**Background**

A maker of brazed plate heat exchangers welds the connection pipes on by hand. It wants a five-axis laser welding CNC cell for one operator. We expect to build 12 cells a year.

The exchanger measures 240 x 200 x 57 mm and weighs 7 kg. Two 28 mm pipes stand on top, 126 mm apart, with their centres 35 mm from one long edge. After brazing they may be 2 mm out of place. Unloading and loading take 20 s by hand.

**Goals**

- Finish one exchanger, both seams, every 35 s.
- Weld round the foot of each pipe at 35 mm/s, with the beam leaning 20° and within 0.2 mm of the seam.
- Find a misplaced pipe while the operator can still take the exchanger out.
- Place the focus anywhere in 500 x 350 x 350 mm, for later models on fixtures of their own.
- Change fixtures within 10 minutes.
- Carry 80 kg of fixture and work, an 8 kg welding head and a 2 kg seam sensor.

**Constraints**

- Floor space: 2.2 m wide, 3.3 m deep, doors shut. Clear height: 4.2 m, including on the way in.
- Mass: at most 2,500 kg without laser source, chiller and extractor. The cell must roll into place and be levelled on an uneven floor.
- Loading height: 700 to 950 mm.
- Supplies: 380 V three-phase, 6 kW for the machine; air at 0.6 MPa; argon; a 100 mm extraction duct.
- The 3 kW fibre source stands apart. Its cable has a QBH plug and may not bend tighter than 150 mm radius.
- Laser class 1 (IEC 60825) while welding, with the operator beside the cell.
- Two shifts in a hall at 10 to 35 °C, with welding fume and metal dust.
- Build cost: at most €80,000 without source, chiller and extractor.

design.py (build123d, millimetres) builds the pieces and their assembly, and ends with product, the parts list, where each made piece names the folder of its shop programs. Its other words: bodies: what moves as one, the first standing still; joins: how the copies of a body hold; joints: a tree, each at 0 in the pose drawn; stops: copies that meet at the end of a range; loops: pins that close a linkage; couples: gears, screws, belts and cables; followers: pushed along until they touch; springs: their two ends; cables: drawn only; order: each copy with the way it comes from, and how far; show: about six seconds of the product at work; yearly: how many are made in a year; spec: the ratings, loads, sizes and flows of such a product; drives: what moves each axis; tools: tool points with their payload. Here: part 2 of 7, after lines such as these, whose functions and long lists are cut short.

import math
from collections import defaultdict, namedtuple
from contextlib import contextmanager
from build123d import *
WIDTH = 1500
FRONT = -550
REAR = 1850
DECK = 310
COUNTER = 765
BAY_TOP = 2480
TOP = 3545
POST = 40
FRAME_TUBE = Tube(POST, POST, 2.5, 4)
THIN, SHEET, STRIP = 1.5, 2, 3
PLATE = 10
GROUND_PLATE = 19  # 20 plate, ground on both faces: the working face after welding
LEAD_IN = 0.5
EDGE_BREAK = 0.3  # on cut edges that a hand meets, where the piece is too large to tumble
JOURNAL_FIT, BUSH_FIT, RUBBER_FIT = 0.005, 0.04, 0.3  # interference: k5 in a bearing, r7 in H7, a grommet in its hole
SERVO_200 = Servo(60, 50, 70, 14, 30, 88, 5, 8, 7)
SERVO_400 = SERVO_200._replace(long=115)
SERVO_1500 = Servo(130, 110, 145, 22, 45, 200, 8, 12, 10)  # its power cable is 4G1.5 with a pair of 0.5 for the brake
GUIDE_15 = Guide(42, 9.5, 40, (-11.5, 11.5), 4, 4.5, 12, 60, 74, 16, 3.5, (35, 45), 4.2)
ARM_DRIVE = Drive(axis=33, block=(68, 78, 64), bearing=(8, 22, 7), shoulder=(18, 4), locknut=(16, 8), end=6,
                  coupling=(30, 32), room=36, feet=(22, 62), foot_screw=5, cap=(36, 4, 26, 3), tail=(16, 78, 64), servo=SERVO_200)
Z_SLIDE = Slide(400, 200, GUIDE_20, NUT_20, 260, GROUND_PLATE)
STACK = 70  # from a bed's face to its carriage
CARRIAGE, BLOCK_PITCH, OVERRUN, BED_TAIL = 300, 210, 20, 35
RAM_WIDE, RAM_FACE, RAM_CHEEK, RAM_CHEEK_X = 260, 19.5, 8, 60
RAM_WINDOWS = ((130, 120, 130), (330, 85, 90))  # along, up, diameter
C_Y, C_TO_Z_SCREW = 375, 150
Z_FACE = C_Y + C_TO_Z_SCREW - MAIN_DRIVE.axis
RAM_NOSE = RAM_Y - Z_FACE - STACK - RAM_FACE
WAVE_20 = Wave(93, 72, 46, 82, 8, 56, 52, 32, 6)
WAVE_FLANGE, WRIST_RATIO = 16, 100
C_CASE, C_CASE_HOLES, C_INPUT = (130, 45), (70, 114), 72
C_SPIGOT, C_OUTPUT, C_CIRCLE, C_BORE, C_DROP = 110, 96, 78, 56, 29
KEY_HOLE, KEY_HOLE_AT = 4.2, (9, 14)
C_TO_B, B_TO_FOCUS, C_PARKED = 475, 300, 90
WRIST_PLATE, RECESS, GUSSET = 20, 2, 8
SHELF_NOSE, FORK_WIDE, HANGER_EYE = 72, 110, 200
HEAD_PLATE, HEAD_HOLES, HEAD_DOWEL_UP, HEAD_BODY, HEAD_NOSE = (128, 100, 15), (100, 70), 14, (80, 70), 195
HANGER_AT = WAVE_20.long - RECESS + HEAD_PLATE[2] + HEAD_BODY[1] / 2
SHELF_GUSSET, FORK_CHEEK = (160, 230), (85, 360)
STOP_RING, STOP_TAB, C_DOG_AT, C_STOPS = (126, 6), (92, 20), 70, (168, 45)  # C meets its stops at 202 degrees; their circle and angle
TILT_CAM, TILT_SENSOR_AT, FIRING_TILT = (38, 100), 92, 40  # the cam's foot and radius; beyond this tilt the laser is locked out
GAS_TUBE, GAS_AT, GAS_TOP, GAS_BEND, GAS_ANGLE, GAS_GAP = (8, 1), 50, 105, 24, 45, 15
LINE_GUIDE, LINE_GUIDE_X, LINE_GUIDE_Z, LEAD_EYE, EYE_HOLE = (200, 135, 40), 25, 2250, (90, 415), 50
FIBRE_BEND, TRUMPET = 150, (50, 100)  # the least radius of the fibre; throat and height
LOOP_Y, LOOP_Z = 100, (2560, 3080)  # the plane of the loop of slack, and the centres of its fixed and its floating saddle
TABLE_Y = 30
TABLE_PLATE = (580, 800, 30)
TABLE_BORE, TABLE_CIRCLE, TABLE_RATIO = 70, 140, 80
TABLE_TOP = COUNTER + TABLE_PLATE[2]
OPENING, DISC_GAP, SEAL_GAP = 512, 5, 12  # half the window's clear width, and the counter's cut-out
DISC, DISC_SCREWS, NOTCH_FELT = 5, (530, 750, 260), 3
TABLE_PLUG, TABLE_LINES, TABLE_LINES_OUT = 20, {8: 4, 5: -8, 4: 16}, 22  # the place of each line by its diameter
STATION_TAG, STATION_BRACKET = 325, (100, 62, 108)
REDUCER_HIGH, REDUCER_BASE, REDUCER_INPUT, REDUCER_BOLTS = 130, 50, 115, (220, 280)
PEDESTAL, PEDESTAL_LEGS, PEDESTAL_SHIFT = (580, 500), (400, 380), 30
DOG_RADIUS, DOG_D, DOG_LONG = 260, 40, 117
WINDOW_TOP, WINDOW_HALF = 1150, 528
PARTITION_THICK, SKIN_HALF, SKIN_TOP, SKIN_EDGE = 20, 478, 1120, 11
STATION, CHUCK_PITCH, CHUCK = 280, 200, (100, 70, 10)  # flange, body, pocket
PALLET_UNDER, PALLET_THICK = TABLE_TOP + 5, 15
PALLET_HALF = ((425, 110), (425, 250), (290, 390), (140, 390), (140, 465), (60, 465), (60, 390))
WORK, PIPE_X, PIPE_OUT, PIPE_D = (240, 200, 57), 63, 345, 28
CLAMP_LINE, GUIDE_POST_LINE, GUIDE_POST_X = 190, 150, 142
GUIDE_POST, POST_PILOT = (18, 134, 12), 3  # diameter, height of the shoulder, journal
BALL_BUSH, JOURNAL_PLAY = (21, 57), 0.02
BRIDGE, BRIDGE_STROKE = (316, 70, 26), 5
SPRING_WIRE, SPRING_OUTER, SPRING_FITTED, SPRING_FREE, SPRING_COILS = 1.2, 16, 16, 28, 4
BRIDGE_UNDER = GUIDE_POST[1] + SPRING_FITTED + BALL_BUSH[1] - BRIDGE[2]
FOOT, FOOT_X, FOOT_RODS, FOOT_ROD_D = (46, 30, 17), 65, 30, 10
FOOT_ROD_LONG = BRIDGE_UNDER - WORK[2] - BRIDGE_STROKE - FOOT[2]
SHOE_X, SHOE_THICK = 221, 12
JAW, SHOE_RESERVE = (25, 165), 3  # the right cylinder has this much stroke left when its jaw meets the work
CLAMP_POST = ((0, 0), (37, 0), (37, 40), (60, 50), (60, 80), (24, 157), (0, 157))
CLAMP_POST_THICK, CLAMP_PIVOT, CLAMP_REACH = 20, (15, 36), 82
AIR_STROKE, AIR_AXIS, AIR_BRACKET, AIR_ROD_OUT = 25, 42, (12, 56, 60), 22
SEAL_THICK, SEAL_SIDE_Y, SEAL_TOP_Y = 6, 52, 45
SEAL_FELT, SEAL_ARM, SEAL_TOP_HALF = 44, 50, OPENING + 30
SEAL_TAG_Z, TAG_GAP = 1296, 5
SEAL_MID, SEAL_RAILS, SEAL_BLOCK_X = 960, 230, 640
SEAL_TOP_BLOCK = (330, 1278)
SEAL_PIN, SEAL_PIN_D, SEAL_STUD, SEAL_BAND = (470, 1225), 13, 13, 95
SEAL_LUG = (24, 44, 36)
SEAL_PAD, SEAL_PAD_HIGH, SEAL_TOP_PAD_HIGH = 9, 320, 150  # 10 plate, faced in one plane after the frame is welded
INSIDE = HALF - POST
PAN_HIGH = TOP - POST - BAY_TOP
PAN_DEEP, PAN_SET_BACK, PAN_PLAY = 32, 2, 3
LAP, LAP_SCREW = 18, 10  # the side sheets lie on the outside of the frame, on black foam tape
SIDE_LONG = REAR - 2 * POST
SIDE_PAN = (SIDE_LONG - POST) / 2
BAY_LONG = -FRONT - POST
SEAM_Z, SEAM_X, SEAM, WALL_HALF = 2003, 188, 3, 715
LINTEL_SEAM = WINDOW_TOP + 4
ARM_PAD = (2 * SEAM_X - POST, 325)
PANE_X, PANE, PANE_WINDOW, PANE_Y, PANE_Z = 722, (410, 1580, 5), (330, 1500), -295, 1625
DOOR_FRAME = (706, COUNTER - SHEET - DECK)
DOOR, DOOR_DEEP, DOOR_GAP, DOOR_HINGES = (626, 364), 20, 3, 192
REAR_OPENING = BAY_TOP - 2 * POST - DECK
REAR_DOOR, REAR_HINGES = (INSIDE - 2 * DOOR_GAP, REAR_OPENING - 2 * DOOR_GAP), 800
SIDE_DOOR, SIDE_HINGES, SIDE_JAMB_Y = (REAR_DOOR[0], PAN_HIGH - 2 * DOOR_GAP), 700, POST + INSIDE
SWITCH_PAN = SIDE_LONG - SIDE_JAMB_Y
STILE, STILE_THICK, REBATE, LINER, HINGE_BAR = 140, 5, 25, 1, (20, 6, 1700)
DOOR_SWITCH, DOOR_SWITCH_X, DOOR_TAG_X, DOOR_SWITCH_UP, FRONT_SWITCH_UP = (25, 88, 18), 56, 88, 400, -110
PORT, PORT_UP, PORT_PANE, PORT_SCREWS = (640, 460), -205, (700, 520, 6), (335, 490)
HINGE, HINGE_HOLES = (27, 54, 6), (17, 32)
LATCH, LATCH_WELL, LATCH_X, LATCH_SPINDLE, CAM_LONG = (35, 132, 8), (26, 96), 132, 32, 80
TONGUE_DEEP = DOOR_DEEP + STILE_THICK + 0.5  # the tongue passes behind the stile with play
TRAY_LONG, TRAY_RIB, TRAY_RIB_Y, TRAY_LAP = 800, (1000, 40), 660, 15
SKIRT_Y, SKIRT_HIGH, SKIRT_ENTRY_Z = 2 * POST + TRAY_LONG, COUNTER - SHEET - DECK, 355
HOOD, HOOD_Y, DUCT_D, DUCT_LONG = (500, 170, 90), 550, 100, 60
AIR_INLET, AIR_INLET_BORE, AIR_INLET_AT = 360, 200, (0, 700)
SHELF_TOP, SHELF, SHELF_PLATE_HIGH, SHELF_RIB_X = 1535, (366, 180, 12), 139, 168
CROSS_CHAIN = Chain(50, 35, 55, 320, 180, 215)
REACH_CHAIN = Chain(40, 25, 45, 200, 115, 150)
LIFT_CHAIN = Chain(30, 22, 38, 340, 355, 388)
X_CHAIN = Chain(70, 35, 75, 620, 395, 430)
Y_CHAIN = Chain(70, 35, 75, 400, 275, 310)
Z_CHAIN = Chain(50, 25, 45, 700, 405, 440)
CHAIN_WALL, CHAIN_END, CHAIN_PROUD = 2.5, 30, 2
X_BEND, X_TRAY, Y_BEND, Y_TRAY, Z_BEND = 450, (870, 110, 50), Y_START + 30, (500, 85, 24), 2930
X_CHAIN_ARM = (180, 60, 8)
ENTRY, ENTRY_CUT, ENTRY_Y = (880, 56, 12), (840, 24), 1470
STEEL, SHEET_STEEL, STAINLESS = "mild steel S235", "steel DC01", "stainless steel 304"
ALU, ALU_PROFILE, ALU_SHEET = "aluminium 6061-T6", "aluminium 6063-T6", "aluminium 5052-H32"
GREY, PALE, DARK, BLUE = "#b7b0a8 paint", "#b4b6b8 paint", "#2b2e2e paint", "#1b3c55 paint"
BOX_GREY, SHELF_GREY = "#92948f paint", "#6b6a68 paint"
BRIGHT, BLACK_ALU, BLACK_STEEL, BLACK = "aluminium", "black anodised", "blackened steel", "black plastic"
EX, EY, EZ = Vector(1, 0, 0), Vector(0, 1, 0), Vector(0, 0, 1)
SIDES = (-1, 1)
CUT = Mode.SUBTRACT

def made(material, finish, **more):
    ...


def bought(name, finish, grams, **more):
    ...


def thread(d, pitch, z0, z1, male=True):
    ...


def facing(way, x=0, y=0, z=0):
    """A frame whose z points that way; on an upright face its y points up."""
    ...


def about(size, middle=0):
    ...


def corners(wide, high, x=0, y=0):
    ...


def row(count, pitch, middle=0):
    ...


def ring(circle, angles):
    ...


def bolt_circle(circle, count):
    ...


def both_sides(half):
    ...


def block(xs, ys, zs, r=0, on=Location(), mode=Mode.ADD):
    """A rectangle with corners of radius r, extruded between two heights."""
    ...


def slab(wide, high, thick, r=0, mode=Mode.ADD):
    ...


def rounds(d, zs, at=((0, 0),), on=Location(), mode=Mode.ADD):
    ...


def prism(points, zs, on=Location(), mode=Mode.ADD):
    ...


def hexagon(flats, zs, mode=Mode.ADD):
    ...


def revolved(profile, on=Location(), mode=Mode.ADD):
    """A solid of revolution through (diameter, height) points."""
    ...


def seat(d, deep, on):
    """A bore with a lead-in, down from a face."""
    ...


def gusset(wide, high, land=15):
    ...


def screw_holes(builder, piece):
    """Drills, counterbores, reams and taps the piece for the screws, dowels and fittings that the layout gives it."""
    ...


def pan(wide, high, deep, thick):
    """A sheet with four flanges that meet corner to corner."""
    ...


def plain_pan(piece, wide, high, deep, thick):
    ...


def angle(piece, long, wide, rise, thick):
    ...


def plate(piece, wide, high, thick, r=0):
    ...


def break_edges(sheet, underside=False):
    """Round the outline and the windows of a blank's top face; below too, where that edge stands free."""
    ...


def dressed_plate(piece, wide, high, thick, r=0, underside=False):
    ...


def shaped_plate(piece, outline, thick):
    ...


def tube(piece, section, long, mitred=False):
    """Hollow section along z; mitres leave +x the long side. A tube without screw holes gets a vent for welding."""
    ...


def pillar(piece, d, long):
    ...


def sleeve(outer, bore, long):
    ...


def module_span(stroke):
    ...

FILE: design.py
@made(STEEL, PALE)
def make_ram_sole():
    with BuildPart() as sole:
        block((-CARRIAGE / 2, RAM_NOSE), about(RAM_WIDE), (0, GROUND_PLATE))
        screw_holes(sole, "Ram sole")
    return sole.part


@made(STEEL, PALE)
def make_ram_face():
    return plate("Ram face", CARRIAGE, RAM_WIDE, RAM_FACE)


@made(STEEL, PALE)
def make_ram_cheek():
    with BuildPart() as cheek:
        prism(gusset(RAM_NOSE + CARRIAGE / 2 - 10, CARRIAGE - GROUND_PLATE - 10, land=60), (0, RAM_CHEEK))
        for x, y, d in RAM_WINDOWS:
            rounds(d, (0, RAM_CHEEK), at=[(x, y)], mode=CUT)
    return cheek.part


# ================================================================ pieces: drag chains
# Each bend has room to roll half its stroke: that of X, the tightest, ends at x = 698, 52 short of the wall
def chain_windows(c, wide, x0, x1, ys):
    """The gaps between the cross bars of a straight run."""
    pitch = c.high + 10
    with Locations(*((x, sum(ys) / 2) for x in row(int((x1 - x0) // pitch), pitch, (x0 + x1) / 2))):
        Box(pitch / 2, ys[1] - ys[0], wide, mode=CUT)


def chain_loop(piece, c, proud=0):
    """The bend is round the origin and the runs go toward +x: the fixed one at -y."""
    def band(high, past=0):
        outer, inner = (ring(2 * c.radius + way * high, range(90, 271, 36)) for way in (1, -1))
        return [(c.upper + past, outer[0][1]), *outer, (c.lower + past, outer[-1][1]),
                (c.lower + past, inner[-1][1]), *reversed(inner), (c.upper + past, inner[0][1])]
    room = c.wide - 2 * CHAIN_WALL
    with BuildPart() as chain:
        prism(band(c.high), about(c.wide))
        block((c.lower - CHAIN_END, c.lower), about(c.high, -c.radius), about(c.wide + 2 * proud))
        prism(band(c.high - 2 * CHAIN_WALL, 1), about(room), mode=CUT)
        chain_windows(c, room, 0, c.lower - CHAIN_END, about(c.high, -c.radius))
        chain_windows(c, room, 0, c.upper, about(c.high, c.radius))
        pins = [(x, y) for y, long in ((c.radius, c.upper), (-c.radius, c.lower - CHAIN_END)) for x in range(10, long - 5, c.high + 10)]
        for side in SIDES:
            rounds(c.high / 3, about(2, side * c.wide / 2), at=pins + ring(2 * c.radius - 2, range(126, 270, 36)), mode=CUT)
        screw_holes(chain, piece)
    return chain.part


def chain_run(piece, c):
    """The moving end link is at the origin."""
    wide, high = c.wide - 2 * CHAIN_WALL - 1, c.high - 2 * CHAIN_WALL - 1
    with BuildPart() as chain:
        block((-c.run, 0), about(high), about(wide))
        block((-CHAIN_END, 0), about(c.high + 2 * CHAIN_PROUD), about(c.wide + 2 * CHAIN_PROUD))
        block((-c.run, 0), about(high - 3), about(wide - 4), mode=CUT)
        chain_windows(c, wide - 4, -c.run, -CHAIN_END, about(high))
        screw_holes(chain, piece)
    return chain.part


CHAIN_BLACK = "#343a3b plastic"


@bought("drag chain 35 x 50 R55", CHAIN_BLACK, 520)
def make_cross_chain():
    return chain_loop("Cross chain", CROSS_CHAIN)


@bought("drag chain 35 x 50 R55", CHAIN_BLACK, 110)
def make_cross_chain_end():
    return chain_run("Cross chain end", CROSS_CHAIN)


@bought("drag chain 25 x 40 R45", BLACK, 230)
def make_reach_chain():
    return chain_loop("Reach chain", REACH_CHAIN)


@bought("drag chain 25 x 40 R45", BLACK, 70)
def make_reach_chain_end():
    return chain_run("Reach chain end", REACH_CHAIN)


@bought("drag chain 22 x 30 R38", CHAIN_BLACK, 290)
def make_lift_chain():
    return chain_loop("Lift chain", LIFT_CHAIN, CHAIN_PROUD)


@bought("drag chain 22 x 30 R38", CHAIN_BLACK, 50)
def make_lift_chain_end():
    return chain_run("Lift chain end", LIFT_CHAIN)


@bought("drag chain 35 x 70 R75, 1.6 m", BLACK, 1200)
def make_x_chain():
    return chain_loop("X chain", X_CHAIN)


@bought("drag chain 35 x 70 R75, 1.6 m", BLACK, 330)
def make_x_chain_end():
    return chain_run("X chain end", X_CHAIN)


@bought("drag chain 35 x 70 R75, 1.2 m", BLACK, 900)
def make_y_chain():
    return chain_loop("Y chain", Y_CHAIN)


@bought("drag chain 35 x 70 R75, 1.2 m", BLACK, 240)
def make_y_chain_end():
    return chain_run("Y chain end", Y_CHAIN)


@bought("drag chain 25 x 50 R45", BLACK, 680)
def make_z_chain():
    return chain_loop("Z chain", Z_CHAIN, CHAIN_PROUD)


@bought("drag chain 25 x 50 R45", BLACK, 100)
def make_z_chain_end():
    return chain_run("Z chain end", Z_CHAIN)


@made(SHEET_STEEL, PALE)
def make_x_chain_tray():
    return angle("X chain tray", *X_TRAY, SHEET)


@made(ALU, BRIGHT)
def make_x_chain_arm():
    return plate("X chain arm", *X_CHAIN_ARM, 5)


@made(SHEET_STEEL, PALE)
def make_y_chain_tray():
    return angle("Y chain tray", *Y_TRAY, SHEET)


@made(SHEET_STEEL, PALE)
def make_y_chain_arm():
    return angle("Y chain arm", CHAIN_END, 100, 2 * Y_CHAIN.radius - CHAIN_PROUD - STACK, STRIP)


# ================================================================ pieces: wrist and head
def wave_housing(piece, w):
    """Circular spline and the crossed roller bearing's outer ring; z = 0 lies on the mounting plate."""
    with BuildPart() as housing:
        revolved([(w.spigot - 0.04, -RECESS), (w.spigot - 0.04, 0), (w.flange, 0), (w.flange, WAVE_FLANGE), (w.body, WAVE_FLANGE), (w.body, w.long - 3)])
        revolved([(d + 0.1, z) for d, z in [(w.spigot - 6, -RECESS), *wave_output_profile(w)[1:]]], mode=CUT)
        screw_holes(housing, piece)
    return housing.part


def wave_output_profile(w):
    cup, race = w.spigot - 6, w.long - 12
    return [(cup, 1), (cup, race - 8), (w.output - 0.04, race - 5), (w.output + 10, race), (w.output - 0.04, race + 5), (w.output - 0.04, w.long)]


def wave_output(piece, w):
    """Flexspline cup and the crossed roller bearing's inner ring, which is the output flange."""
    with BuildPart() as output:
        revolved(wave_output_profile(w))
        rounds(w.spigot - 8, (0, w.long - 20), mode=CUT)
        screw_holes(output, piece)
    return output.part


def wave_generator(w):
    with BuildPart() as cam:
        revolved([(26, -10), (26, 2), (w.spigot - 8.2, 2), (w.spigot - 8.2, 12)])
        rounds(SERVO_200.shaft, (-10, 12), mode=CUT)
        block((0, 13), about(1), (-10, 0), mode=CUT)
    return cam.part


C_GEARBOX = "hollow reducer size 130, bore 56, 100:1, 80 Nm, preloaded, with crossed roller bearing and clamp hub"
C_OUTPUT_PROFILE = [(117.6, -30), (117.6, -15), (80, -15), (80, 0), (102, 8), (102, 14), (C_OUTPUT - 0.04, 20), (C_OUTPUT - 0.04, C_DROP)]
REDUCER_20 = "strain wave reducer CSG-20-100-2UH with crossed roller bearing and clamp hub"


@bought(C_GEARBOX, BLACK_ALU, 2100)
def make_c_gearbox():
    """z = 0 lies on the shelf, and z points down through it."""
    square, high = C_CASE
    with BuildPart() as case:
        block((-C_INPUT - 33, square / 2), about(square), (-high, 0), 6)
        rounds(C_SPIGOT - 0.04, (0, C_DROP - RECESS - 0.5))
        revolved([(117.8, -30.1), (117.8, -14.9), (80.1, -14.9), *((d + 0.1, z) for d, z in C_OUTPUT_PROFILE[3:])], mode=CUT)
        rounds(C_BORE, (-high, 0), mode=CUT)
        revolved([(SERVO_400.pilot, -high), (SERVO_400.pilot, 4 - high), (30, 4 - high), (30, -13)], Pos(-C_INPUT, 0), CUT)
        screw_holes(case, "C gearbox")
    return case.part


@bought(C_GEARBOX, "steel", 1700)
def make_c_output():
    with BuildPart() as output:
        revolved(C_OUTPUT_PROFILE)
        rounds(C_BORE, (-C_CASE[1], C_DROP), mode=CUT)
        screw_holes(output, "C output")
    return output.part


@bought(C_GEARBOX, "steel", 70)
def make_c_input():
    with BuildPart() as hub:
        rounds(26, (6, SERVO_400.reach))
        rounds(SERVO_400.shaft, (6, SERVO_400.reach), mode=CUT)
        block((0, 13), about(1), (6, 14), mode=CUT)
    return hub.part


@bought(REDUCER_20, BLACK_STEEL, 560)
def make_b_circular_spline():
    return wave_housing("B circular spline", WAVE_20)


@bought(REDUCER_20, "steel", 300)
def make_b_flexspline():
    return wave_output("B flexspline", WAVE_20)


@bought(REDUCER_20, "steel", 120)
def make_b_wave_generator():
    return wave_generator(WAVE_20)


@made(ALU, BRIGHT)
def make_c_shelf():
    with BuildPart() as shelf:
        block(about(Z_SLIDE.wide), (C_Y - Z_FACE, SHELF_NOSE), (0, WRIST_PLATE))
        seat(C_SPIGOT, WRIST_PLATE, facing(-EZ))
        screw_holes(shelf, "C shelf")
    return shelf.part


@made(STEEL, BLACK_STEEL)
def make_stop_ring():
    """It turns on the gearbox's spigot. The fork's pin takes its tab along to a fixed pin, so that C has stops beyond half a turn."""
    d, thick = STOP_RING
    with BuildPart() as trailing:
        rounds(d, (0, thick))
        block((0, STOP_TAB[0]), about(STOP_TAB[1]), (0, thick), 3)
        rounds(C_SPIGOT + 0.4, (0, thick), mode=CUT)
    return trailing.part


@made(ALU, BRIGHT)
def make_shelf_gusset():
    return shaped_plate("Shelf gusset", gusset(*SHELF_GUSSET, land=WRIST_PLATE), GUSSET)


@made(ALU, BRIGHT)
def make_wrist_plate():
    with BuildPart() as cross:
        block(about(FORK_WIDE), (-FORK_WIDE / 2, HANGER_AT), (0, WRIST_PLATE))
        seat(C_OUTPUT, RECESS, Pos(0, 0, WRIST_PLATE))
        seat(C_BORE, WRIST_PLATE, facing(-EZ))
        screw_holes(cross, "Wrist plate")
    return cross.part


@made(ALU, BRIGHT)
def make_hanger():
    """The motor's pilot runs through the plate, and the reducer's spigot sits in a recess on top. A key reaches the clamp hub from the edge,
    and a screw then shuts its hole, to keep the grease in and the fume out."""
    with BuildPart() as hanger:
        block(about(FORK_WIDE), (0, C_TO_B + RECESS), (0, WRIST_PLATE))
        rounds(FORK_WIDE, (0, WRIST_PLATE))
        seat(SERVO_200.pilot, WRIST_PLATE, facing(-EZ))
        seat(WAVE_20.spigot, RECESS + 0.5, Pos(0, 0, WRIST_PLATE))
        screw_holes(hanger, "Hanger")
        rounds(KEY_HOLE, (0, FORK_WIDE), at=[KEY_HOLE_AT], on=facing(EX), mode=CUT)
    return hanger.part


@made(ALU, BRIGHT)
def make_fork_cheek():
    return shaped_plate("Fork cheek", gusset(*FORK_CHEEK, land=WRIST_PLATE), GUSSET)


@made(ALU, BRIGHT)
def make_head_plate():
    with BuildPart() as carrier:
        slab(*HEAD_PLATE)
        seat(WAVE_20.output, RECESS, facing(-EZ))
        screw_holes(carrier, "Head plate")
    return carrier.part


@made(STEEL, "zinc steel")
def make_tilt_cam():
    """It covers the tilt sensor only while the beam points down."""
    foot, radius = TILT_CAM
    spread = math.tan(math.radians(FIRING_TILT))
    with BuildPart() as cam:
        prism(both_sides([(foot * spread, foot), (2 * radius * spread, 2 * radius)]), (0, STRIP))
        rounds(2 * radius, (0, STRIP), mode=Mode.INTERSECT)
        screw_holes(cam, "Tilt cam")
    return cam.part


@bought("fail-safe inductive sensor M12 24 V, two channels, with locknut", "stainless steel", 45, threads=[thread(12, 1, 0, -WRIST_PLATE)])
def make_tilt_sensor():
    """Its face stands 2 off the cam."""
    with BuildPart() as sensor:
        rounds(12, (RECESS + STRIP + 2 - WAVE_20.long - WRIST_PLATE, 12))
        hexagon(17, (0, 4))
    return sensor.part


@made(SHEET_STEEL, PALE)
def make_line_guide():
    return angle("Line guide", *LINE_GUIDE, STRIP)


@bought("dress pack trumpet, bore 50, R150", BLACK, 160)
def make_trumpet():
    throat, high = TRUMPET
    with BuildPart() as trumpet:
        with BuildSketch(Plane.XZ):
            with Locations((throat / 2 + FIBRE_BEND, 0)):
                Circle(FIBRE_BEND)
                Circle(FIBRE_BEND - 3, mode=CUT)
            Rectangle(FIBRE_BEND, high, align=Align.MIN, mode=Mode.INTERSECT)
            with Locations((throat / 2 + 1, 0)):
                Rectangle(19, 10, align=Align.MIN)
        revolve(axis=Axis.Z)
        screw_holes(trumpet, "Trumpet")
    return trumpet.part


def hose_saddle(way):
    """Half a grooved rim, above or below its centre; z = 0 is the back of the wall's frame."""
    middle = LOOP_Y - POST
    groove = [(2 * FIBRE_BEND + d, middle + z) for d, z in ((30, -21), (30, -18), (-30, -18), (-30, 18), (30, 18), (30, 21))]
    revolved(groove)
    rounds(2 * FIBRE_BEND - 50, about(42, middle), mode=CUT)
    block(about(3 * FIBRE_BEND), about(2 * FIBRE_BEND, -way * FIBRE_BEND), about(42, middle), mode=CUT)


@bought("hose saddle R150 with wall bracket", BLACK, 600)
def make_fixed_saddle():
    foot = about(30, BAY_TOP - POST / 2 - LOOP_Z[0])
    with BuildPart() as saddle:
        hose_saddle(-1)
        block(about(220), foot, (0, 5))
        for x in about(200):
            block(about(20, x), foot, (0, LOOP_Y - POST - 19))
        screw_holes(saddle, "Fixed saddle")
    return saddle.part


@bought("hose balancer 1.5 to 3 kg, 1 m of rope, with wall bracket and hose saddle R150", "#e3ab3c plastic", 1800)
def make_hose_balancer():
    middle, foot = LOOP_Y - POST, TOP - POST / 2 - LOOP_Z[1]
    with BuildPart() as balancer:
        hose_saddle(1)
        block(about(20), (FIBRE_BEND, FIBRE_BEND + 26), about(42, middle))
        block(about(20), (FIBRE_BEND, FIBRE_BEND + 20), about(36, middle), mode=CUT)
        rounds(3, (FIBRE_BEND + 22, foot), on=Pos(0, 0, middle) * Rot(-90, 0, 0))
        rounds(120, about(50, middle), at=[(0, foot - 70)])
        block(about(20), about(30, foot), (0, middle + 10))
        block(about(90), about(30, foot), (0, 5))
        screw_holes(balancer, "Hose balancer")
    return balancer.part


HEAD = "fibre laser welding head 3 kW, QBH, F100 / F250, with camera, cover glass, air knife and nozzle mount"


@bought(HEAD, BLACK_ALU, 4700)
def make_welding_head():
    """The beam runs down z; the B axis crosses it at the origin."""
    wide, deep = HEAD_BODY
    with BuildPart() as head:
        block(about(wide), about(deep), (-110, 60), 6)
        block(about(HEAD_PLATE[0]), (deep / 2 - 8, deep / 2), about(HEAD_PLATE[1] - 10))
        revolved([(56, 60), (56, 84), (60, 84), (60, 96), (56, 96), (56, 116), (36, 126), (36, 150), (22, 150), (22, 165)])
        revolved([(36, -HEAD_NOSE), (36, -150), (58, -135), (58, -110)])
        block((-wide / 2 - 60, -wide / 2), about(44), about(44), 3)
        rounds(32, (22, 92), at=[(-wide / 2 - 40, 0)])
        rounds(10, (0, wide / 2 + 12), at=[(0, z) for z in (-76, *about(20))], on=facing(EX))
        block(about(56), (-deep / 2, 25), (-100, -86), mode=CUT)
        block(about(40), about(22), (-172, -156), mode=CUT)
        rounds(16, (-HEAD_NOSE, -86), mode=CUT)
        block(about(18), (25, GAS_AT + 12), (-130, -110))
        rounds(GAS_TUBE[0] + 0.2, (-130, -110), at=[(0, GAS_AT + 0.1)], mode=CUT)
        screw_holes(head, "Welding head")
    return head.part


@bought(HEAD, "copper", 150)
def make_cover_glass_drawer():
    with BuildPart() as drawer:
        block(about(56), (-HEAD_BODY[1] / 2, 25), (0, 14))
        block(about(64), (-HEAD_BODY[1] / 2 - 6, -HEAD_BODY[1] / 2), (-2, 16), 2)
        rounds(30, (2, 14), mode=CUT)
    return drawer.part


def gas_aim(back):
    """A point on the line along which the gas blows at the focus, in the head's frame."""
    return Vector(0, 0, back).rotate(Axis.X, -GAS_ANGLE) - EZ * B_TO_FOCUS


GAS_COURSE = [Vector(0, GAS_AT, -GAS_TOP), gas_aim(GAS_AT / math.sin(math.radians(GAS_ANGLE))), gas_aim(GAS_GAP)]


@made("copper", "copper")
def make_gas_nozzle():
    """A bent tube that takes the argon past the air knife and lays it along the seam."""
    d, wall = GAS_TUBE
    with BuildPart() as nozzle:
        with BuildLine():
            FilletPolyline(*GAS_COURSE, radius=GAS_BEND)
        with BuildSketch(Plane(GAS_COURSE[0])):
            Circle(d / 2)
            Circle(d / 2 - wall, mode=CUT)
        sweep()
    return nozzle.part


# ================================================================ pieces: turntable
TABLE_REDUCER = "hollow cycloidal reducer 80:1, 490 Nm, with angular contact bearings, oil seal and clamp hub"
TABLE_OUTPUT = [(190, 20), (190, 46), (170, 46), (170, 70), (196, 82), (196, 98), (176, 110), (176, REDUCER_HIGH)]


@bought(TABLE_REDUCER, "#3a4a5c paint", 24000)
def make_table_reducer():
    with BuildPart() as case:
        block(about(REDUCER_BOLTS[0] + 40), about(REDUCER_BOLTS[1] + 40, PEDESTAL_SHIFT), (0, REDUCER_BASE), 20)
        rounds(222, (REDUCER_BASE, REDUCER_HIGH - 10))
        revolved([(190.2, 19.9), (190.2, 46.1), (170.1, 46.1), *((d + 0.1, z) for d, z in TABLE_OUTPUT[3:])], mode=CUT)
        rounds(TABLE_BORE, (0, 20), mode=CUT)
        revolved([(SERVO_1500.pilot, 0), (SERVO_1500.pilot, 4), (42, 4), (42, 47)], Pos(0, REDUCER_INPUT), CUT)
        screw_holes(case, "Table reducer")
    return case.part


@bought(TABLE_REDUCER, "steel", 15000)
def make_table_output():
    with BuildPart() as output:
        revolved(TABLE_OUTPUT + [(TABLE_BORE + 9.9, REDUCER_HIGH), (TABLE_BORE + 9.9, REDUCER_HIGH + 10)])
        rounds(TABLE_BORE, (0, REDUCER_HIGH + 10), mode=CUT)
        screw_holes(output, "Table output")
    return output.part


@bought(TABLE_REDUCER, "steel", 220)
def make_table_input():
    with BuildPart() as hub:
        rounds(38, (8, 45))
        rounds(SERVO_1500.shaft, (8, 45), mode=CUT)
        block((0, 19), about(1), (8, 18), mode=CUT)
    return hub.part


@made(STEEL, DARK)
def make_table_disc():
    with BuildPart() as disc:
        rounds(2 * (OPENING - DISC_GAP), (0, DISC))
        break_edges(disc)
        rounds(TABLE_BORE + 11, (0, DISC), mode=CUT)
        screw_holes(disc, "Table disc")
    return disc.part


FELT = "#1c1c1c plastic"


@bought("carbon felt edge strip 17 x 8, 3.2 m", FELT, 60, material="felt")
def make_rim_felt():
    """It fills the gap round the disc and wipes on counter and tray."""
    with BuildPart() as strip:
        rounds(2 * OPENING, (-3, DISC))
        rounds(2 * (OPENING - DISC_GAP), (0, DISC), mode=CUT)
        rounds(2 * (OPENING - 17), (-3, 0), mode=CUT)
    return strip.part


@bought("carbon felt strip 20 x 3, 30 long", FELT, 0.4, material="felt")
def make_notch_felt():
    return plate("Notch felt", NOTCH_FELT, PARTITION_THICK, TABLE_PLATE[2])


@bought("cable sealing insert D80 x 20, bored to suit its lines", "black rubber", 110, material="rubber")
def make_table_bore_plug():
    with BuildPart() as plug:
        rounds(TABLE_BORE + 10 + RUBBER_FIT, (0, TABLE_PLUG))
        for d, x in TABLE_LINES.items():
            rounds(d, (0, TABLE_PLUG), at=[(side * x, -side * TABLE_LINES_OUT) for side in SIDES], mode=CUT)
    return plug.part


@made(ALU, BRIGHT)
def make_table_plate():
    thick = TABLE_PLATE[2]
    with BuildPart() as table:
        slab(*TABLE_PLATE)
        break_edges(table)
        seat(TABLE_BORE + 10, thick, facing(-EZ))
        for x, y in corners(CHUCK_PITCH, 2 * STATION):
            rounds(CHUCK[1] + 2, (0, thick), at=[(x, y)], mode=CUT)
            seat(CHUCK[0], CHUCK[2], Pos(x, y, thick))
        screw_holes(table, "Table plate")
    return table.part


@made("steel C45", BLACK_STEEL)
def make_table_dog():
    return pillar("Table dog", DOG_D, DOG_LONG)


def partition_outline(half, top):
    """It stands on the table plate and, on each side of it, on the disc, which is screwed up to it."""
    notch, drop = TABLE_PLATE[0] / 2 + NOTCH_FELT, -TABLE_PLATE[2]
    return both_sides([(notch, 0), (notch, drop), (half, drop), (half, top - TABLE_TOP)])


@made(ALU, BLACK_ALU)
def make_partition():
    return shaped_plate("Partition", partition_outline(OPENING - SEAL_GAP, WINDOW_TOP - SEAL_GAP), PARTITION_THICK)


@made(SHEET_STEEL, BLUE)
def make_partition_skin():
    return shaped_plate("Partition skin", partition_outline(SKIN_HALF, SKIN_TOP), SHEET)


ZERO_POINT = "zero-point chuck D100 with pull stud, spring locked, air released, 10 kN"
PULL_STUD = [(16, -22), (20, -20), (20, -16), (14, -13), (14, -10), (20, -7), (20, 0)]


@bought(ZERO_POINT, "steel", 1350)
def make_zero_point_chuck():
    with BuildPart() as chuck:
        revolved([(CHUCK[1], -33), (CHUCK[1], -15), (CHUCK[0] - 0.04, -15), (CHUCK[0] - 0.04, -1), (CHUCK[0] - 2, 0)])
        revolved(PULL_STUD, mode=CUT)
        screw_holes(chuck, "Zero point chuck")
    return chuck.part


@bought(ZERO_POINT, "steel", 45)
def make_pull_stud():
    with BuildPart() as stud:
        revolved(PULL_STUD)
        screw_holes(stud, "Pull stud")
    return stud.part


# ================================================================ pieces: fixture
@made(ALU, BLACK_ALU)
def make_pallet():
    with BuildPart() as pallet:
        prism(both_sides([(x, STATION - out) for x, out in PALLET_HALF]), (0, PALLET_THICK))
        break_edges(pallet, underside=True)
        for side in SIDES:
            seat(GUIDE_POST[0], POST_PILOT, Pos(side * GUIDE_POST_X, STATION - GUIDE_POST_LINE, PALLET_THICK))
        screw_holes(pallet, "Pallet")
    return pallet.part


@bought("brazed plate heat exchanger with two pipes", "#3a3d3e paint", 7000, prop=True)
def make_heat_exchanger():
    wide, deep, high = WORK
    pipes = [(side * PIPE_X, STATION - PIPE_OUT) for side in SIDES]
    with BuildPart() as work:
        slab(wide - 4, deep - 4, high, 14)
        for z in row(7, (high - 3) / 6, high / 2):
            block(about(wide), about(deep), about(3, z), 16)
        rounds(PIPE_D, (high, high + 14), at=pipes)
        rounds(PIPE_D - 4, (6, high + 14), at=pipes, mode=CUT)
    return work.part


@made(STEEL, BLACK_STEEL)
def make_back_fence():
    return plate("Back fence", WORK[0] - 40, 20, SHOE_THICK, 3)


@made("stainless steel 420", "stainless steel")
def make_guide_post():
    """Its journal is hardened and ground for the ball bushing."""
    d, shoulder, journal = GUIDE_POST
    top, running, pilot = BRIDGE_UNDER + BRIDGE[2], journal - JOURNAL_PLAY, d - 0.1
    with BuildPart() as post:
        revolved([(pilot - 2 * LEAD_IN, -POST_PILOT), (pilot, LEAD_IN - POST_PILOT), (pilot, 1), (d, 1), (d, shoulder),
                  (running, shoulder), (running, top - LEAD_IN), (running - 2 * LEAD_IN, top)])
        screw_holes(post, "Guide post")
    return post.part


@bought("linear ball bushing LM12LUU, 12 x 21 x 57, sealed", "steel", 80)
def make_ball_bushing():
    return sleeve(BALL_BUSH[0] - 0.04, GUIDE_POST[2] + JOURNAL_PLAY, BALL_BUSH[1])


@made("spring steel", "steel")
def make_bridge_spring():
    return sleeve(SPRING_OUTER, SPRING_OUTER - 2 * SPRING_WIRE, SPRING_FITTED)


@made(ALU, BLACK_ALU)
def make_bridge():
    with BuildPart() as bridge:
        slab(*BRIDGE)
        break_edges(bridge, underside=True)
        for side in SIDES:
            seat(BALL_BUSH[0], BRIDGE[2], facing(-EZ, side * GUIDE_POST_X, (CLAMP_LINE - GUIDE_POST_LINE) / 2))
        screw_holes(bridge, "Bridge")
    return bridge.part


@bought("knurled knob D28 x 46 with M6 stud", BLACK, 25, threads=[thread(6, 1, 0, -10)])
def make_post_knob():
    with BuildPart() as knob:
        revolved([(6, -10), (6, 0), (20, 0), (20, 8), (13, 12), (13, 32), (28, 36), (28, 44), (24, 46)])
    return knob.part


@made(STAINLESS, "stainless steel")
def make_foot_rod():
    return pillar("Foot rod", FOOT_ROD_D, FOOT_ROD_LONG)


@made(ALU, BRIGHT)
def make_pressure_foot():
    return plate("Pressure foot", *FOOT)


@made(STEEL, BLACK_STEEL)
def make_side_shoe():
    """It rides on the guide block. Its jaw reaches past the middle of the exchanger's flank and squares it; the left one lies turned over."""
    face, back, half = WORK[0] / 2 + AIR_STROKE - SHOE_X, GUIDE_15.long / 2, GUIDE_15.wide / 2
    with BuildPart() as shoe:
        prism([(face, half), (face, -JAW[1]), (face + JAW[0] / 2, -JAW[1]), (face + JAW[0], -half), (back, -half), (back, half)], (0, SHOE_THICK))
        fillet(shoe.edges().filter_by(Axis.Z), 3)
        screw_holes(shoe, "Side shoe")
    return shoe.part


@made(STEEL, BLACK_STEEL)
def make_clamp_post():
    return shaped_plate("Clamp post", CLAMP_POST, CLAMP_POST_THICK)


LEVER_CLAMP = "pneumatic lever clamp cylinder, bore 20, 95 degrees, 5 Nm"


@bought(LEVER_CLAMP, BRIGHT, 260)
def make_clamp_cylinder():
    """It hangs on the post's inner face, with its fork over the post's top at the origin."""
    with BuildPart() as body:
        block((-26, 0), (-70, 0), about(30), 3)
        prism([(-14, 0), (24, 0), (24, 42), (8, 44), (-14, 12)], about(20))
        block((-20, 30), (14, 50), about(12.2), mode=CUT)
        rounds(6, about(20), at=[CLAMP_PIVOT])
        screw_holes(body, "Clamp cylinder")
    return body.part


@bought(LEVER_CLAMP, BLACK_STEEL, 90)
def make_clamp_lever():
    with BuildPart() as lever:
        block(about(14), (-7, CLAMP_REACH + 7), about(12), 5)
        revolved([(6, -12), (6, 12), (11, 12), (11, 17), (7, 19)], on=facing(-EX, y=CLAMP_REACH))
        rounds(6.1, about(12), mode=CUT)
    return lever.part


AIR_CYLINDER = "air cylinder ISO 6432, bore 20, stroke 25, with rod nut and two reed switches"


@bought(AIR_CYLINDER, "stainless steel", 150, threads=[thread(22, 1.5, 0, AIR_BRACKET[0])])
def make_air_cylinder():
    with BuildPart() as barrel:
        revolved([(27, -100), (27, -84), (24, -84), (24, -16), (27, -16), (27, 0), (22, 0), (22, AIR_BRACKET[0])])
        revolved([(20.1, -70), (20.1, AIR_STROKE - 55), (8.1, AIR_STROKE - 55), (8.1, AIR_BRACKET[0])], mode=CUT)
        rounds(9, (11, 28), at=[(0, -92), (0, -8)], on=facing(EY))
    return barrel.part


AIR_ROD_END = AIR_BRACKET[0] + AIR_ROD_OUT


@bought(AIR_CYLINDER, "chrome", 60, threads=[thread(8, 1.25, AIR_ROD_END, AIR_ROD_END + 12)])
def make_air_piston():
    with BuildPart() as piston:
        revolved([(20, -70), (20, -55), (8, -55), (8, AIR_ROD_END + 12)])
        hexagon(13, (AIR_ROD_END - 4, AIR_ROD_END))  # the nut that sets and locks the rod's reach
    return piston.part


@made(ALU, BLACK_ALU)
def make_cylinder_bracket():
    return plate("Cylinder bracket", *AIR_BRACKET)

@bought("solenoid valve block 3 x 5/2 bistable, two pressure zones, with sensor inputs, 24 V 2 W", "white plastic", 180)
def make_fixture_valve():
    ports = [(x, z) for x in about(20) for z in row(3, 15, 27)]
    with BuildPart() as valve:
        slab(44, 30, 54, 3)
        rounds(9, (0, 20), at=ports, on=facing(-EY))
        rounds(5, (16, 20), at=ports, on=facing(-EY), mode=CUT)
        screw_holes(valve, "Fixture valve")
    return valve.part


COUPLER = "air coupler block, two ports with dust caps and an exhaust"


@bought(COUPLER, BLACK_ALU, 150)
def make_coupler_block():
    with BuildPart() as ports:
        slab(44, 30, 50, 3)
        rounds(10, (5, 15), at=[(x, 38) for x in about(20)], on=facing(-EY), mode=CUT)
        rounds(14, (15, 21), at=[(0, 15)], on=facing(-EY))
        rounds(7, (16, 21), at=[(0, 15)], on=facing(-EY), mode=CUT)
        screw_holes(ports, "Coupler block")
    return ports.part


@bought(COUPLER, "#a02a35 plastic", 8, material="TPE")
def make_coupler_caps():
    with BuildPart() as caps:
        for d, zs in ((17, (0, 10)), (10 + RUBBER_FIT, (-8, 0))):
            rounds(d, zs, at=[(x, 0) for x in about(20)])
        slab(20, 5, 2)
    return caps.part


@bought("air regulator with gauge D36, G1/8", "#a9aaa5 paint", 140)
def make_regulator():
    with BuildPart() as regulator:
        slab(30, 30, 40, 3)
        revolved([(38, -12), (38, 18), (32, 22)], on=facing(-EY, z=46))
        screw_holes(regulator, "Regulator")
    return regulator.part


# ================================================================ pieces: light seal
@made(STEEL, GREY)
def make_seal_side_pad():
    return plate("Seal side pad", INSIDE - OPENING - POST, SEAL_PAD_HIGH, SEAL_PAD)


@made(STEEL, GREY)
def make_pad_rib():
    """It stiffens the side pad, and the wall beside the window is screwed to its edge."""
    return plate("Pad rib", SEAL_SIDE_Y - GUIDE_15.high - SEAL_PAD, SEAL_PAD_HIGH, PLATE)


@made(STEEL, GREY)
def make_seal_top_pad():
    """Welded on three edges. With the arm pad it backs the operator's wall as high as a tilted beam can point."""
    return plate("Seal top pad", INSIDE - SEAM_X - POST / 2, SEAL_TOP_PAD_HIGH, SEAL_PAD)


@made(ALU_SHEET, BLACK_ALU)
def make_side_seal():
    """x runs outward from the sealing edge. The arm's slot, at 45 degrees, draws the top plate down."""
    wide, low, pin = SEAL_BLOCK_X + 35 - OPENING, COUNTER + 3 - SEAL_MID, (SEAL_PIN[0] - OPENING, SEAL_PIN[1] - SEAL_MID)
    notch, arm, flag = AIR_BRACKET[1] / 2 + 4, pin[0] - 25, SEAL_TAG_Z + DOOR_SWITCH[1] / 2 - SEAL_MID
    with BuildPart() as seal:
        prism([(0, low), (wide, low), (wide, -notch), (50, -notch), (50, notch), (wide, notch), (wide, SEAL_PAD_HIGH / 2),
               (SEAL_ARM, pin[1] + 25), (SEAL_ARM, flag), (0, flag), (0, pin[1] + 25), (arm, pin[1] + 25), (arm, pin[1] - 50), (0, pin[1] - 50)], (0, SEAL_THICK))
        with BuildSketch():
            with Locations((pin[0] + AIR_STROKE / 2, pin[1] - AIR_STROKE / 2)):
                SlotCenterToCenter(AIR_STROKE * math.sqrt(2) + 4, SEAL_PIN_D + 0.3, rotation=-45)
        extrude(amount=SEAL_THICK, mode=CUT)
        screw_holes(seal, "Side seal")
    return seal.part


@made(ALU_SHEET, BLACK_ALU)
def make_top_seal():
    x, ear, end = SEAL_TOP_BLOCK[0], SEAL_TOP_BLOCK[1] + 35 - WINDOW_TOP, SEAL_TOP_HALF
    half = [(end, 0), (end, SEAL_BAND), (x + 60, SEAL_BAND), (x + 35, ear), (x - 35, ear), (x - 60, SEAL_BAND)]
    return shaped_plate("Top seal", both_sides(half), SEAL_THICK)


SIDE_FELT_LONG = WINDOW_TOP - AIR_STROKE - COUNTER


@bought("carbon felt strip 44 x 12, 360 long", FELT, 35, material="felt")
def make_side_felt():
    return plate("Side felt", SEAL_FELT, SIDE_FELT_LONG, SEAL_SIDE_Y - POST)


@bought("carbon felt strip 44 x 5, 1084 long", FELT, 45, material="felt")
def make_top_felt():
    return plate("Top felt", 2 * SEAL_TOP_HALF, SEAL_FELT, SEAL_TOP_Y - POST)


@made(ALU, BLACK_ALU)
def make_seal_lug():
    return plate("Seal lug", *SEAL_LUG)


@bought("cam follower CF5, D13", "steel", 10, threads=[thread(5, 0.8, -5.5, -SEAL_STUD)])
def make_cam_follower():
    with BuildPart() as roller:
        revolved([(5, -SEAL_STUD), (5, 0), (SEAL_PIN_D, 0), (SEAL_PIN_D, 9)])
        hexagon(3, (6, 9), CUT)
    return roller.part


# ================================================================ pieces: enclosure
@made(STEEL, GREY)
def make_wall_post():
    return tube("Wall post", FRAME_TUBE, TOP - POST - DECK)


@made(STEEL, GREY)
def make_rear_post():
    return tube("Rear post", FRAME_TUBE, TOP - POST - DECK)


@made(STEEL, GREY)
def make_left_bay_post():
    return tube("Left bay post", FRAME_TUBE, BAY_TOP - DECK)


@made(STEEL, GREY)
def make_right_bay_post():
    return tube("Right bay post", FRAME_TUBE, BAY_TOP - DECK)


@made(STEEL, GREY)
def make_top_end_tube():
    return tube("Top end tube", FRAME_TUBE, WIDTH, mitred=True)


@made(STEEL, GREY)
def make_top_side_tube():
    return tube("Top side tube", FRAME_TUBE, REAR, mitred=True)


@made(STEEL, GREY)
def make_sill():
    return tube("Sill", FRAME_TUBE, SIDE_LONG)


@made(STEEL, GREY)
def make_side_tube():
    return tube("Side tube", FRAME_TUBE, SIDE_LONG)


@made(STEEL, GREY)
def make_door_post():
    return tube("Door post", FRAME_TUBE, TOP - POST - DECK)


@made(STEEL, GREY)
def make_door_sill():
    return tube("Door sill", FRAME_TUBE, SIDE_LONG)


@made(STEEL, GREY)
def make_door_head():
    return tube("Door head", FRAME_TUBE, SIDE_LONG)


@made(STEEL, GREY)
def make_door_jamb():
    return tube("Door jamb", FRAME_TUBE, PAN_HIGH)


@made(STEEL, GREY)
def make_side_upright():
    return tube("Side upright", FRAME_TUBE, PAN_HIGH)


@made(STEEL, GREY)
def make_cross_tube():
    return tube("Cross tube", FRAME_TUBE, 2 * INSIDE)


@made(STEEL, GREY)
def make_panel_bearer():
    return tube("Panel bearer", FRAME_TUBE, 2 * INSIDE)


@made(STEEL, GREY)
def make_ceiling_bearer():
    return tube("Ceiling bearer", FRAME_TUBE, 2 * INSIDE)


@made(STEEL, GREY)
def make_seam_bearer():
    return tube("Seam bearer", FRAME_TUBE, 2 * INSIDE)


@made(STEEL, GREY)
def make_bay_tube():
    return tube("Bay tube", FRAME_TUBE, BAY_LONG)


@made(STEEL, GREY)
def make_bay_sill():
    return tube("Bay sill", FRAME_TUBE, BAY_LONG)


@made(STEEL, GREY)
def make_wall_upright():
    return tube("Wall upright", FRAME_TUBE, SEAM_Z - WINDOW_TOP - 1.5 * POST)


@made(STEEL, GREY)
def make_jamb():
    return tube("Jamb", FRAME_TUBE, WINDOW_TOP - DECK)


@made(STEEL, GREY)
def make_tray_bearer():
    return tube("Tray bearer", FRAME_TUBE, TRAY_LONG)


@made(STEEL, GREY)
def make_tray_leg():
    return tube("Tray leg", FRAME_TUBE, COUNTER - SHEET - DECK)


@made(STEEL, GREY)
def make_arm_pad():
    return plate("Arm pad", *ARM_PAD, PLATE)


WALL_SHEETS = {  # left and right edge, lower and upper edge
    "Upper wall": (about(2 * WALL_HALF), (SEAM_Z + SEAM, BAY_TOP - POST)),
    "Left wall": ((-WALL_HALF, -SEAM_X - SEAM / 2), (LINTEL_SEAM, SEAM_Z - SEAM)),
    "Middle wall": (about(2 * SEAM_X - SEAM), (LINTEL_SEAM, SEAM_Z - SEAM)),
    "Right wall": ((SEAM_X + SEAM / 2, WALL_HALF), (LINTEL_SEAM, SEAM_Z - SEAM)),
    "Window wall": ((WINDOW_HALF, WALL_HALF), (COUNTER, LINTEL_SEAM - SEAM / 2)),
}


def wall_sheet(piece):
    xs, zs = WALL_SHEETS[piece]
    return plate(piece, xs[1] - xs[0], zs[1] - zs[0], SHEET)


@made(SHEET_STEEL, GREY)
def make_upper_wall():
    low, high = WALL_SHEETS["Upper wall"][1]
    top = (high - low) / 2
    return shaped_plate("Upper wall", both_sides([(WALL_HALF, -top), (WALL_HALF, top), (INSIDE, top), (INSIDE, top + POST / 2)]), SHEET)


@made(SHEET_STEEL, GREY)
def make_left_wall():
    return wall_sheet("Left wall")


@made(SHEET_STEEL, GREY)
def make_middle_wall():
    return wall_sheet("Middle wall")


@made(SHEET_STEEL, GREY)
def make_right_wall():
    return wall_sheet("Right wall")


@made(SHEET_STEEL, GREY)
def make_window_wall():
    return wall_sheet("Window wall")


@made(SHEET_STEEL, GREY)
def make_lower_wall():
    """With the skirts and the tray it shuts the front cabinet and the table's drive off from the chamber."""
    lap = (POST, COUNTER - POST - DECK)
    return shaped_plate("Lower wall", [(WINDOW_HALF, 0), (INSIDE, 0), (INSIDE, lap[0]), (WALL_HALF, lap[0]), (WALL_HALF, lap[1]),
                                       (INSIDE, lap[1]), (INSIDE, SKIRT_HIGH), (WINDOW_HALF, SKIRT_HIGH)], SHEET)


@made(SHEET_STEEL, GREY)
def make_side_skirt():
    return plate("Side skirt", SKIRT_Y - POST, SKIRT_HIGH, THIN)


@made(SHEET_STEEL, GREY)
def make_rear_skirt():
    with BuildPart() as skirt:
        block(about(2 * (OPENING + POST)), (0, SKIRT_HIGH), (0, THIN))
        block(about(ENTRY_CUT[0]), about(ENTRY_CUT[1], SKIRT_ENTRY_Z - DECK), (0, THIN), 4, mode=CUT)
        screw_holes(skirt, "Rear skirt")
    return skirt.part


def lapped_sheet(piece, wide, high):
    return dressed_plate(piece, wide + 2 * LAP, high + 2 * LAP, THIN, 4)


@made(SHEET_STEEL, GREY)
def make_side_panel():
    return lapped_sheet("Side panel", SIDE_PAN, PAN_HIGH)


@made(SHEET_STEEL, GREY)
def make_switch_panel():
    return lapped_sheet("Switch panel", SWITCH_PAN, PAN_HIGH)


@made(SHEET_STEEL, GREY)
def make_window_panel():
    with BuildPart() as sheet:
        slab(SIDE_PAN + 2 * LAP, PAN_HIGH + 2 * LAP, THIN, 4)
        block(about(PORT[0]), about(PORT[1], PORT_UP), (0, THIN), 20, mode=CUT)
        break_edges(sheet)
        screw_holes(sheet, "Window panel")
    return sheet.part


@bought("laser protection window 700 x 520 x 6, 1070 nm OD 7, IEC 60825-4, drilled", "clear", 2600, material="acrylic")
def make_laser_window():
    """It lies above all that the beam can reach, and sees scattered light only."""
    return plate("Laser window", *PORT_PANE, 10)


@made(SHEET_STEEL, GREY)
def make_top_panel():
    return plain_pan("Top panel", 2 * (INSIDE - PAN_PLAY), PAN_HIGH - PAN_PLAY, PAN_DEEP, THIN)


@made(SHEET_STEEL, GREY)
def make_cabinet_side():
    """It laps the posts by less than the sills, which leaves room for the side door's hinge."""
    return lapped_sheet("Cabinet side", BAY_LONG - 2 * LAP_SCREW, COUNTER - DECK - 2 * POST)


@made(SHEET_STEEL, GREY)
def make_front_roof():
    return dressed_plate("Front roof", WIDTH - 8, REAR / 2 - 4, THIN)


@made(SHEET_STEEL, GREY)
def make_rear_roof():
    return dressed_plate("Rear roof", WIDTH - 8, REAR / 2 - 4, THIN)


@made(SHEET_STEEL, GREY)
def make_bay_roof():
    return dressed_plate("Bay roof", WIDTH, -FRONT, THIN, underside=True)


@made(STEEL, GREY)
def make_duct_spigot():
    return sleeve(DUCT_D, DUCT_D - 2 * SHEET, DUCT_LONG)


@made(SHEET_STEEL, GREY)
def make_fume_hood():
    """Its mouth stands 175 from the seam, just outside the table: 20 m/s in the duct draw 0.6 m/s at the weld."""
    return plain_pan("Fume hood", *HOOD, THIN)


@bought("roof air inlet D200 with filter mat and light trap", GREY, 2400)
def make_air_inlet():
    """Fresh air comes in under the cap and sweeps down past the slides to the hood."""
    with BuildPart() as inlet:
        rounds(AIR_INLET - 40, (25, 90))
        rounds(AIR_INLET - 43, (25, 88.5), mode=CUT)
        slab(AIR_INLET, AIR_INLET, SHEET, 10)
        rounds(AIR_INLET_BORE + 3, (0, 55))
        rounds(AIR_INLET_BORE, (0, 55), mode=CUT)
        rounds(10, (0, 90), at=bolt_circle(AIR_INLET_BORE + 60, 4))
        screw_holes(inlet, "Air inlet")
    return inlet.part


def round_the_table(piece, xs, ys):
    """A sheet at the counter's level; the table's axis is at the origin."""
    with BuildPart() as sheet:
        block(xs, [y - TABLE_Y for y in ys], (0, SHEET))
        rounds(2 * OPENING, (0, SHEET), mode=CUT)
        break_edges(sheet, underside=True)
        screw_holes(sheet, piece)
    return sheet.part


@made(SHEET_STEEL, GREY)
def make_left_counter():
    return round_the_table("Left counter", (-INSIDE, -SEAM / 2), (FRONT, 0))


@made(SHEET_STEEL, GREY)
def make_right_counter():
    return round_the_table("Right counter", (SEAM / 2, INSIDE), (FRONT, 0))


@made(STAINLESS, "stainless steel")
def make_spatter_tray():
    return round_the_table("Spatter tray", about(2 * INSIDE - 4), (POST, SKIRT_Y + TRAY_LAP))


@made(STAINLESS, "stainless steel")
def make_tray_rib():
    return plate("Tray rib", *TRAY_RIB, STRIP)


@made(SHEET_STEEL, GREY)
def make_pane_frame():
    with BuildPart() as sheet:
        block((FRONT + POST - PANE_Y, -PANE_Y), (COUNTER - PANE_Z, BAY_TOP - POST - PANE_Z), (0, SHEET))
        slab(*PANE_WINDOW, SHEET, 10, CUT)
        screw_holes(sheet, "Pane frame")
    return sheet.part


@made("PC", "clear")
def make_side_pane():
    return plate("Side pane", *PANE, 8)


def door_frame_pan(piece):
    with BuildPart() as sheet:
        pan(*DOOR_FRAME, DOOR_DEEP, SHEET)
        slab(DOOR[0] + 2 * DOOR_GAP, DOOR[1] + 2 * DOOR_GAP, SHEET, 2, CUT)
        screw_holes(sheet, piece)
    return sheet.part


def door_frame(piece):
    """The front edge of the door's opening is broken."""
    folded = door_frame_pan(piece)
    with BuildPart() as sheet:
        add(folded)
        opening = sheet.faces().sort_by(Axis.Z)[0].inner_wires().sort_by(SortBy.LENGTH)[-1]
        chamfer(opening.edges(), EDGE_BREAK)
    return sheet.part


@made(SHEET_STEEL, GREY)
def make_left_door_frame():
    return door_frame("Left door frame")


@made(SHEET_STEEL, GREY)
def make_right_door_frame():
    return door_frame("Right door frame")


FRONT_DOOR_X, REAR_DOOR_X = INSIDE - DOOR_FRAME[0] / 2, INSIDE / 2


def door(piece, size, middle):
    with BuildPart() as leaf:
        pan(*size, DOOR_DEEP, SHEET)
        block(about(LATCH_WELL[0] + 0.6, middle - LATCH_X), about(LATCH_WELL[1] + 0.6), (0, SHEET), 2, mode=CUT)
        screw_holes(leaf, piece)
    return leaf.part


@made(SHEET_STEEL, GREY)
def make_front_door():
    return door("Front door", DOOR, FRONT_DOOR_X)


@made(SHEET_STEEL, GREY)
def make_rear_door():
    return door("Rear door", REAR_DOOR, REAR_DOOR_X)


@made(SHEET_STEEL, GREY)
def make_side_door():
    """It opens on the welding head, for its cover glass and nozzle."""
    return door("Side door", SIDE_DOOR, REAR_DOOR_X)


def door_liner(piece, size, middle=REAR_DOOR_X):
    """A door's second skin, which carries its interlock's tag."""
    with BuildPart() as liner:
        slab(size[0] - 2 * SHEET, size[1] - 2 * SHEET, LINER)
        block(about(LATCH[0] + 10, middle - LATCH_X), about(LATCH[1] + 10), (0, LINER), 5, mode=CUT)
        screw_holes(liner, piece)
    return liner.part


@made(SHEET_STEEL, GREY)
def make_door_liner():
    return door_liner("Door liner", REAR_DOOR)


@made(SHEET_STEEL, GREY)
def make_side_door_liner():
    return door_liner("Side door liner", SIDE_DOOR)


@made(SHEET_STEEL, GREY)
def make_front_door_liner():
    return door_liner("Front door liner", DOOR, FRONT_DOOR_X)


@made(STEEL, GREY)
def make_hinge_bar():
    return plate("Hinge bar", *HINGE_BAR)


@made(STEEL, GREY)
def make_front_stile():
    return plate("Front stile", STILE, DOOR_FRAME[1] - 20, STILE_THICK, 3)


@made(STEEL, GREY)
def make_rear_stile():
    return plate("Rear stile", STILE, REAR_OPENING, STILE_THICK)


@made(STEEL, GREY)
def make_side_stile():
    return plate("Side stile", STILE / 2, PAN_HIGH, STILE_THICK)


@made(STEEL, GREY)
def make_side_rebate():
    return plate("Side rebate", STRIP, REBATE, PAN_HIGH)


@made(STEEL, GREY)
def make_long_rebate():
    return plate("Long rebate", REBATE, STRIP, REAR_OPENING)


@made(STEEL, GREY)
def make_short_rebate():
    return plate("Short rebate", STRIP, REBATE, INSIDE - REBATE - STILE / 2)


@made(STEEL, GREY)
def make_top_rebate():
    return plate("Top rebate", STRIP, REBATE, 2 * (INSIDE - REBATE))


def hinge_leaf(piece, fixed):
    """The pin lies along y on the leaves' upper face, so that they meet at 180 degrees."""
    wide, long, thick = HINGE
    pin, middle = facing(-EY, z=thick), long / 3
    with BuildPart() as leaf:
        block((-wide, 0) if fixed else (0, wide), about(long), (0, thick), 3)
        rounds(2 * thick + 0.4, about(middle + 0.2 if fixed else long), on=pin, mode=CUT)
        if fixed:
            for zs in ((-long / 2, -middle / 2 - 0.1), (middle / 2 + 0.1, long / 2)):
                rounds(2 * thick - 0.4, zs, on=pin)
            rounds(5, about(long), on=pin)
        else:
            block((1, wide / 2), about(middle), (0, thick))
            rounds(2 * thick - 0.4, about(middle), on=pin)
            rounds(5.1, about(middle), on=pin, mode=CUT)
        screw_holes(leaf, piece)
    return leaf.part


@bought("butt hinge 54 x 54, zinc", "chrome", 60)
def make_hinge_frame_leaf():
    return hinge_leaf("Hinge frame leaf", fixed=True)


@bought("butt hinge 54 x 54, zinc", "chrome", 50)
def make_hinge_door_leaf():
    return hinge_leaf("Hinge door leaf", fixed=False)


@bought("torque hinge 54 x 54, 4 Nm, with tapped leaves", "#c8c8c4 paint", 60)
def make_hinge_box_leaf():
    return hinge_leaf("Hinge box leaf", fixed=True)


@bought("torque hinge 54 x 54, 4 Nm, with tapped leaves", "#c8c8c4 paint", 50)
def make_hinge_lid_leaf():
    return hinge_leaf("Hinge lid leaf", fixed=False)


FLUSH_LATCH = "flush quarter-turn cabinet lock 132 x 35 with friction spring"


@bought(FLUSH_LATCH, BLACK, 130)
def make_latch_body():
    with BuildPart() as body:
        slab(*LATCH, 3)
        block(about(LATCH_WELL[0]), about(LATCH_WELL[1]), (-16, 0), 2)
        block(about(22), (-44, 16), (0, LATCH[2]), 2, mode=CUT)
        block(about(19), (-32, 16), (0, LATCH[2] - 1))
        revolved([(12.1, -16), (12.1, -8.1), (16.2, -8.1), (16.2, -3.9), (12.1, -3.9), (12.1, 1.9), (20.2, 1.9), (20.2, LATCH[2])], Pos(0, LATCH_SPINDLE), CUT)
        screw_holes(body, "Latch body")
    return body.part


@bought(FLUSH_LATCH, BLACK, 30)
def make_latch_spindle():
    shoulder = -TONGUE_DEEP
    with BuildPart() as spindle:
        revolved([(12, shoulder), (12, -8), (16, -8), (16, -4), (12, -4), (12, 2), (20, 2), (20, LATCH[2])])
        block(about(7), about(7), (shoulder - STRIP + 0.2, shoulder))
        block(about(3), about(12), (4, LATCH[2]), mode=CUT)
        screw_holes(spindle, "Latch spindle")
    return spindle.part


@made(STEEL, "zinc steel")
def make_latch_tongue():
    with BuildPart() as tongue:
        block((-11, CAM_LONG), about(22), (0, STRIP), 8)
        slab(7.2, 7.2, STRIP, mode=CUT)
    return tongue.part


@bought("coded safety door switch 24 V, two channels", "#c0281e plastic", 60)
def make_door_switch():
    return plate("Door switch", *DOOR_SWITCH, 3)


@bought("coded RFID tag for a door interlock", "#c0281e plastic", 45)
def make_door_tag():
    return plate("Door tag", *DOOR_SWITCH, 3)


@made(SHEET_STEEL, DARK)
def make_station_bracket():
    return angle("Station bracket", *STATION_BRACKET, STRIP)


# ================================================================ pieces: scanner arm
@made(STEEL, SHELF_GREY)
def make_shelf_back():
    return plate("Shelf back", SHELF[0], SHELF_PLATE_HIGH, PLATE)


@made(STEEL, SHELF_GREY)
def make_shelf_top():
    return plate("Shelf top", *SHELF)


@made(STEEL, SHELF_GREY)
def make_shelf_rib():
    return shaped_plate("Shelf rib", gusset(SHELF[1] - 2 * PLATE, SHELF_PLATE_HIGH - PLATE), SHELF[2])


def module_long(stroke):
    return ARM_DRIVE.block[0] + module_span(stroke) + ARM_DRIVE.tail[0]
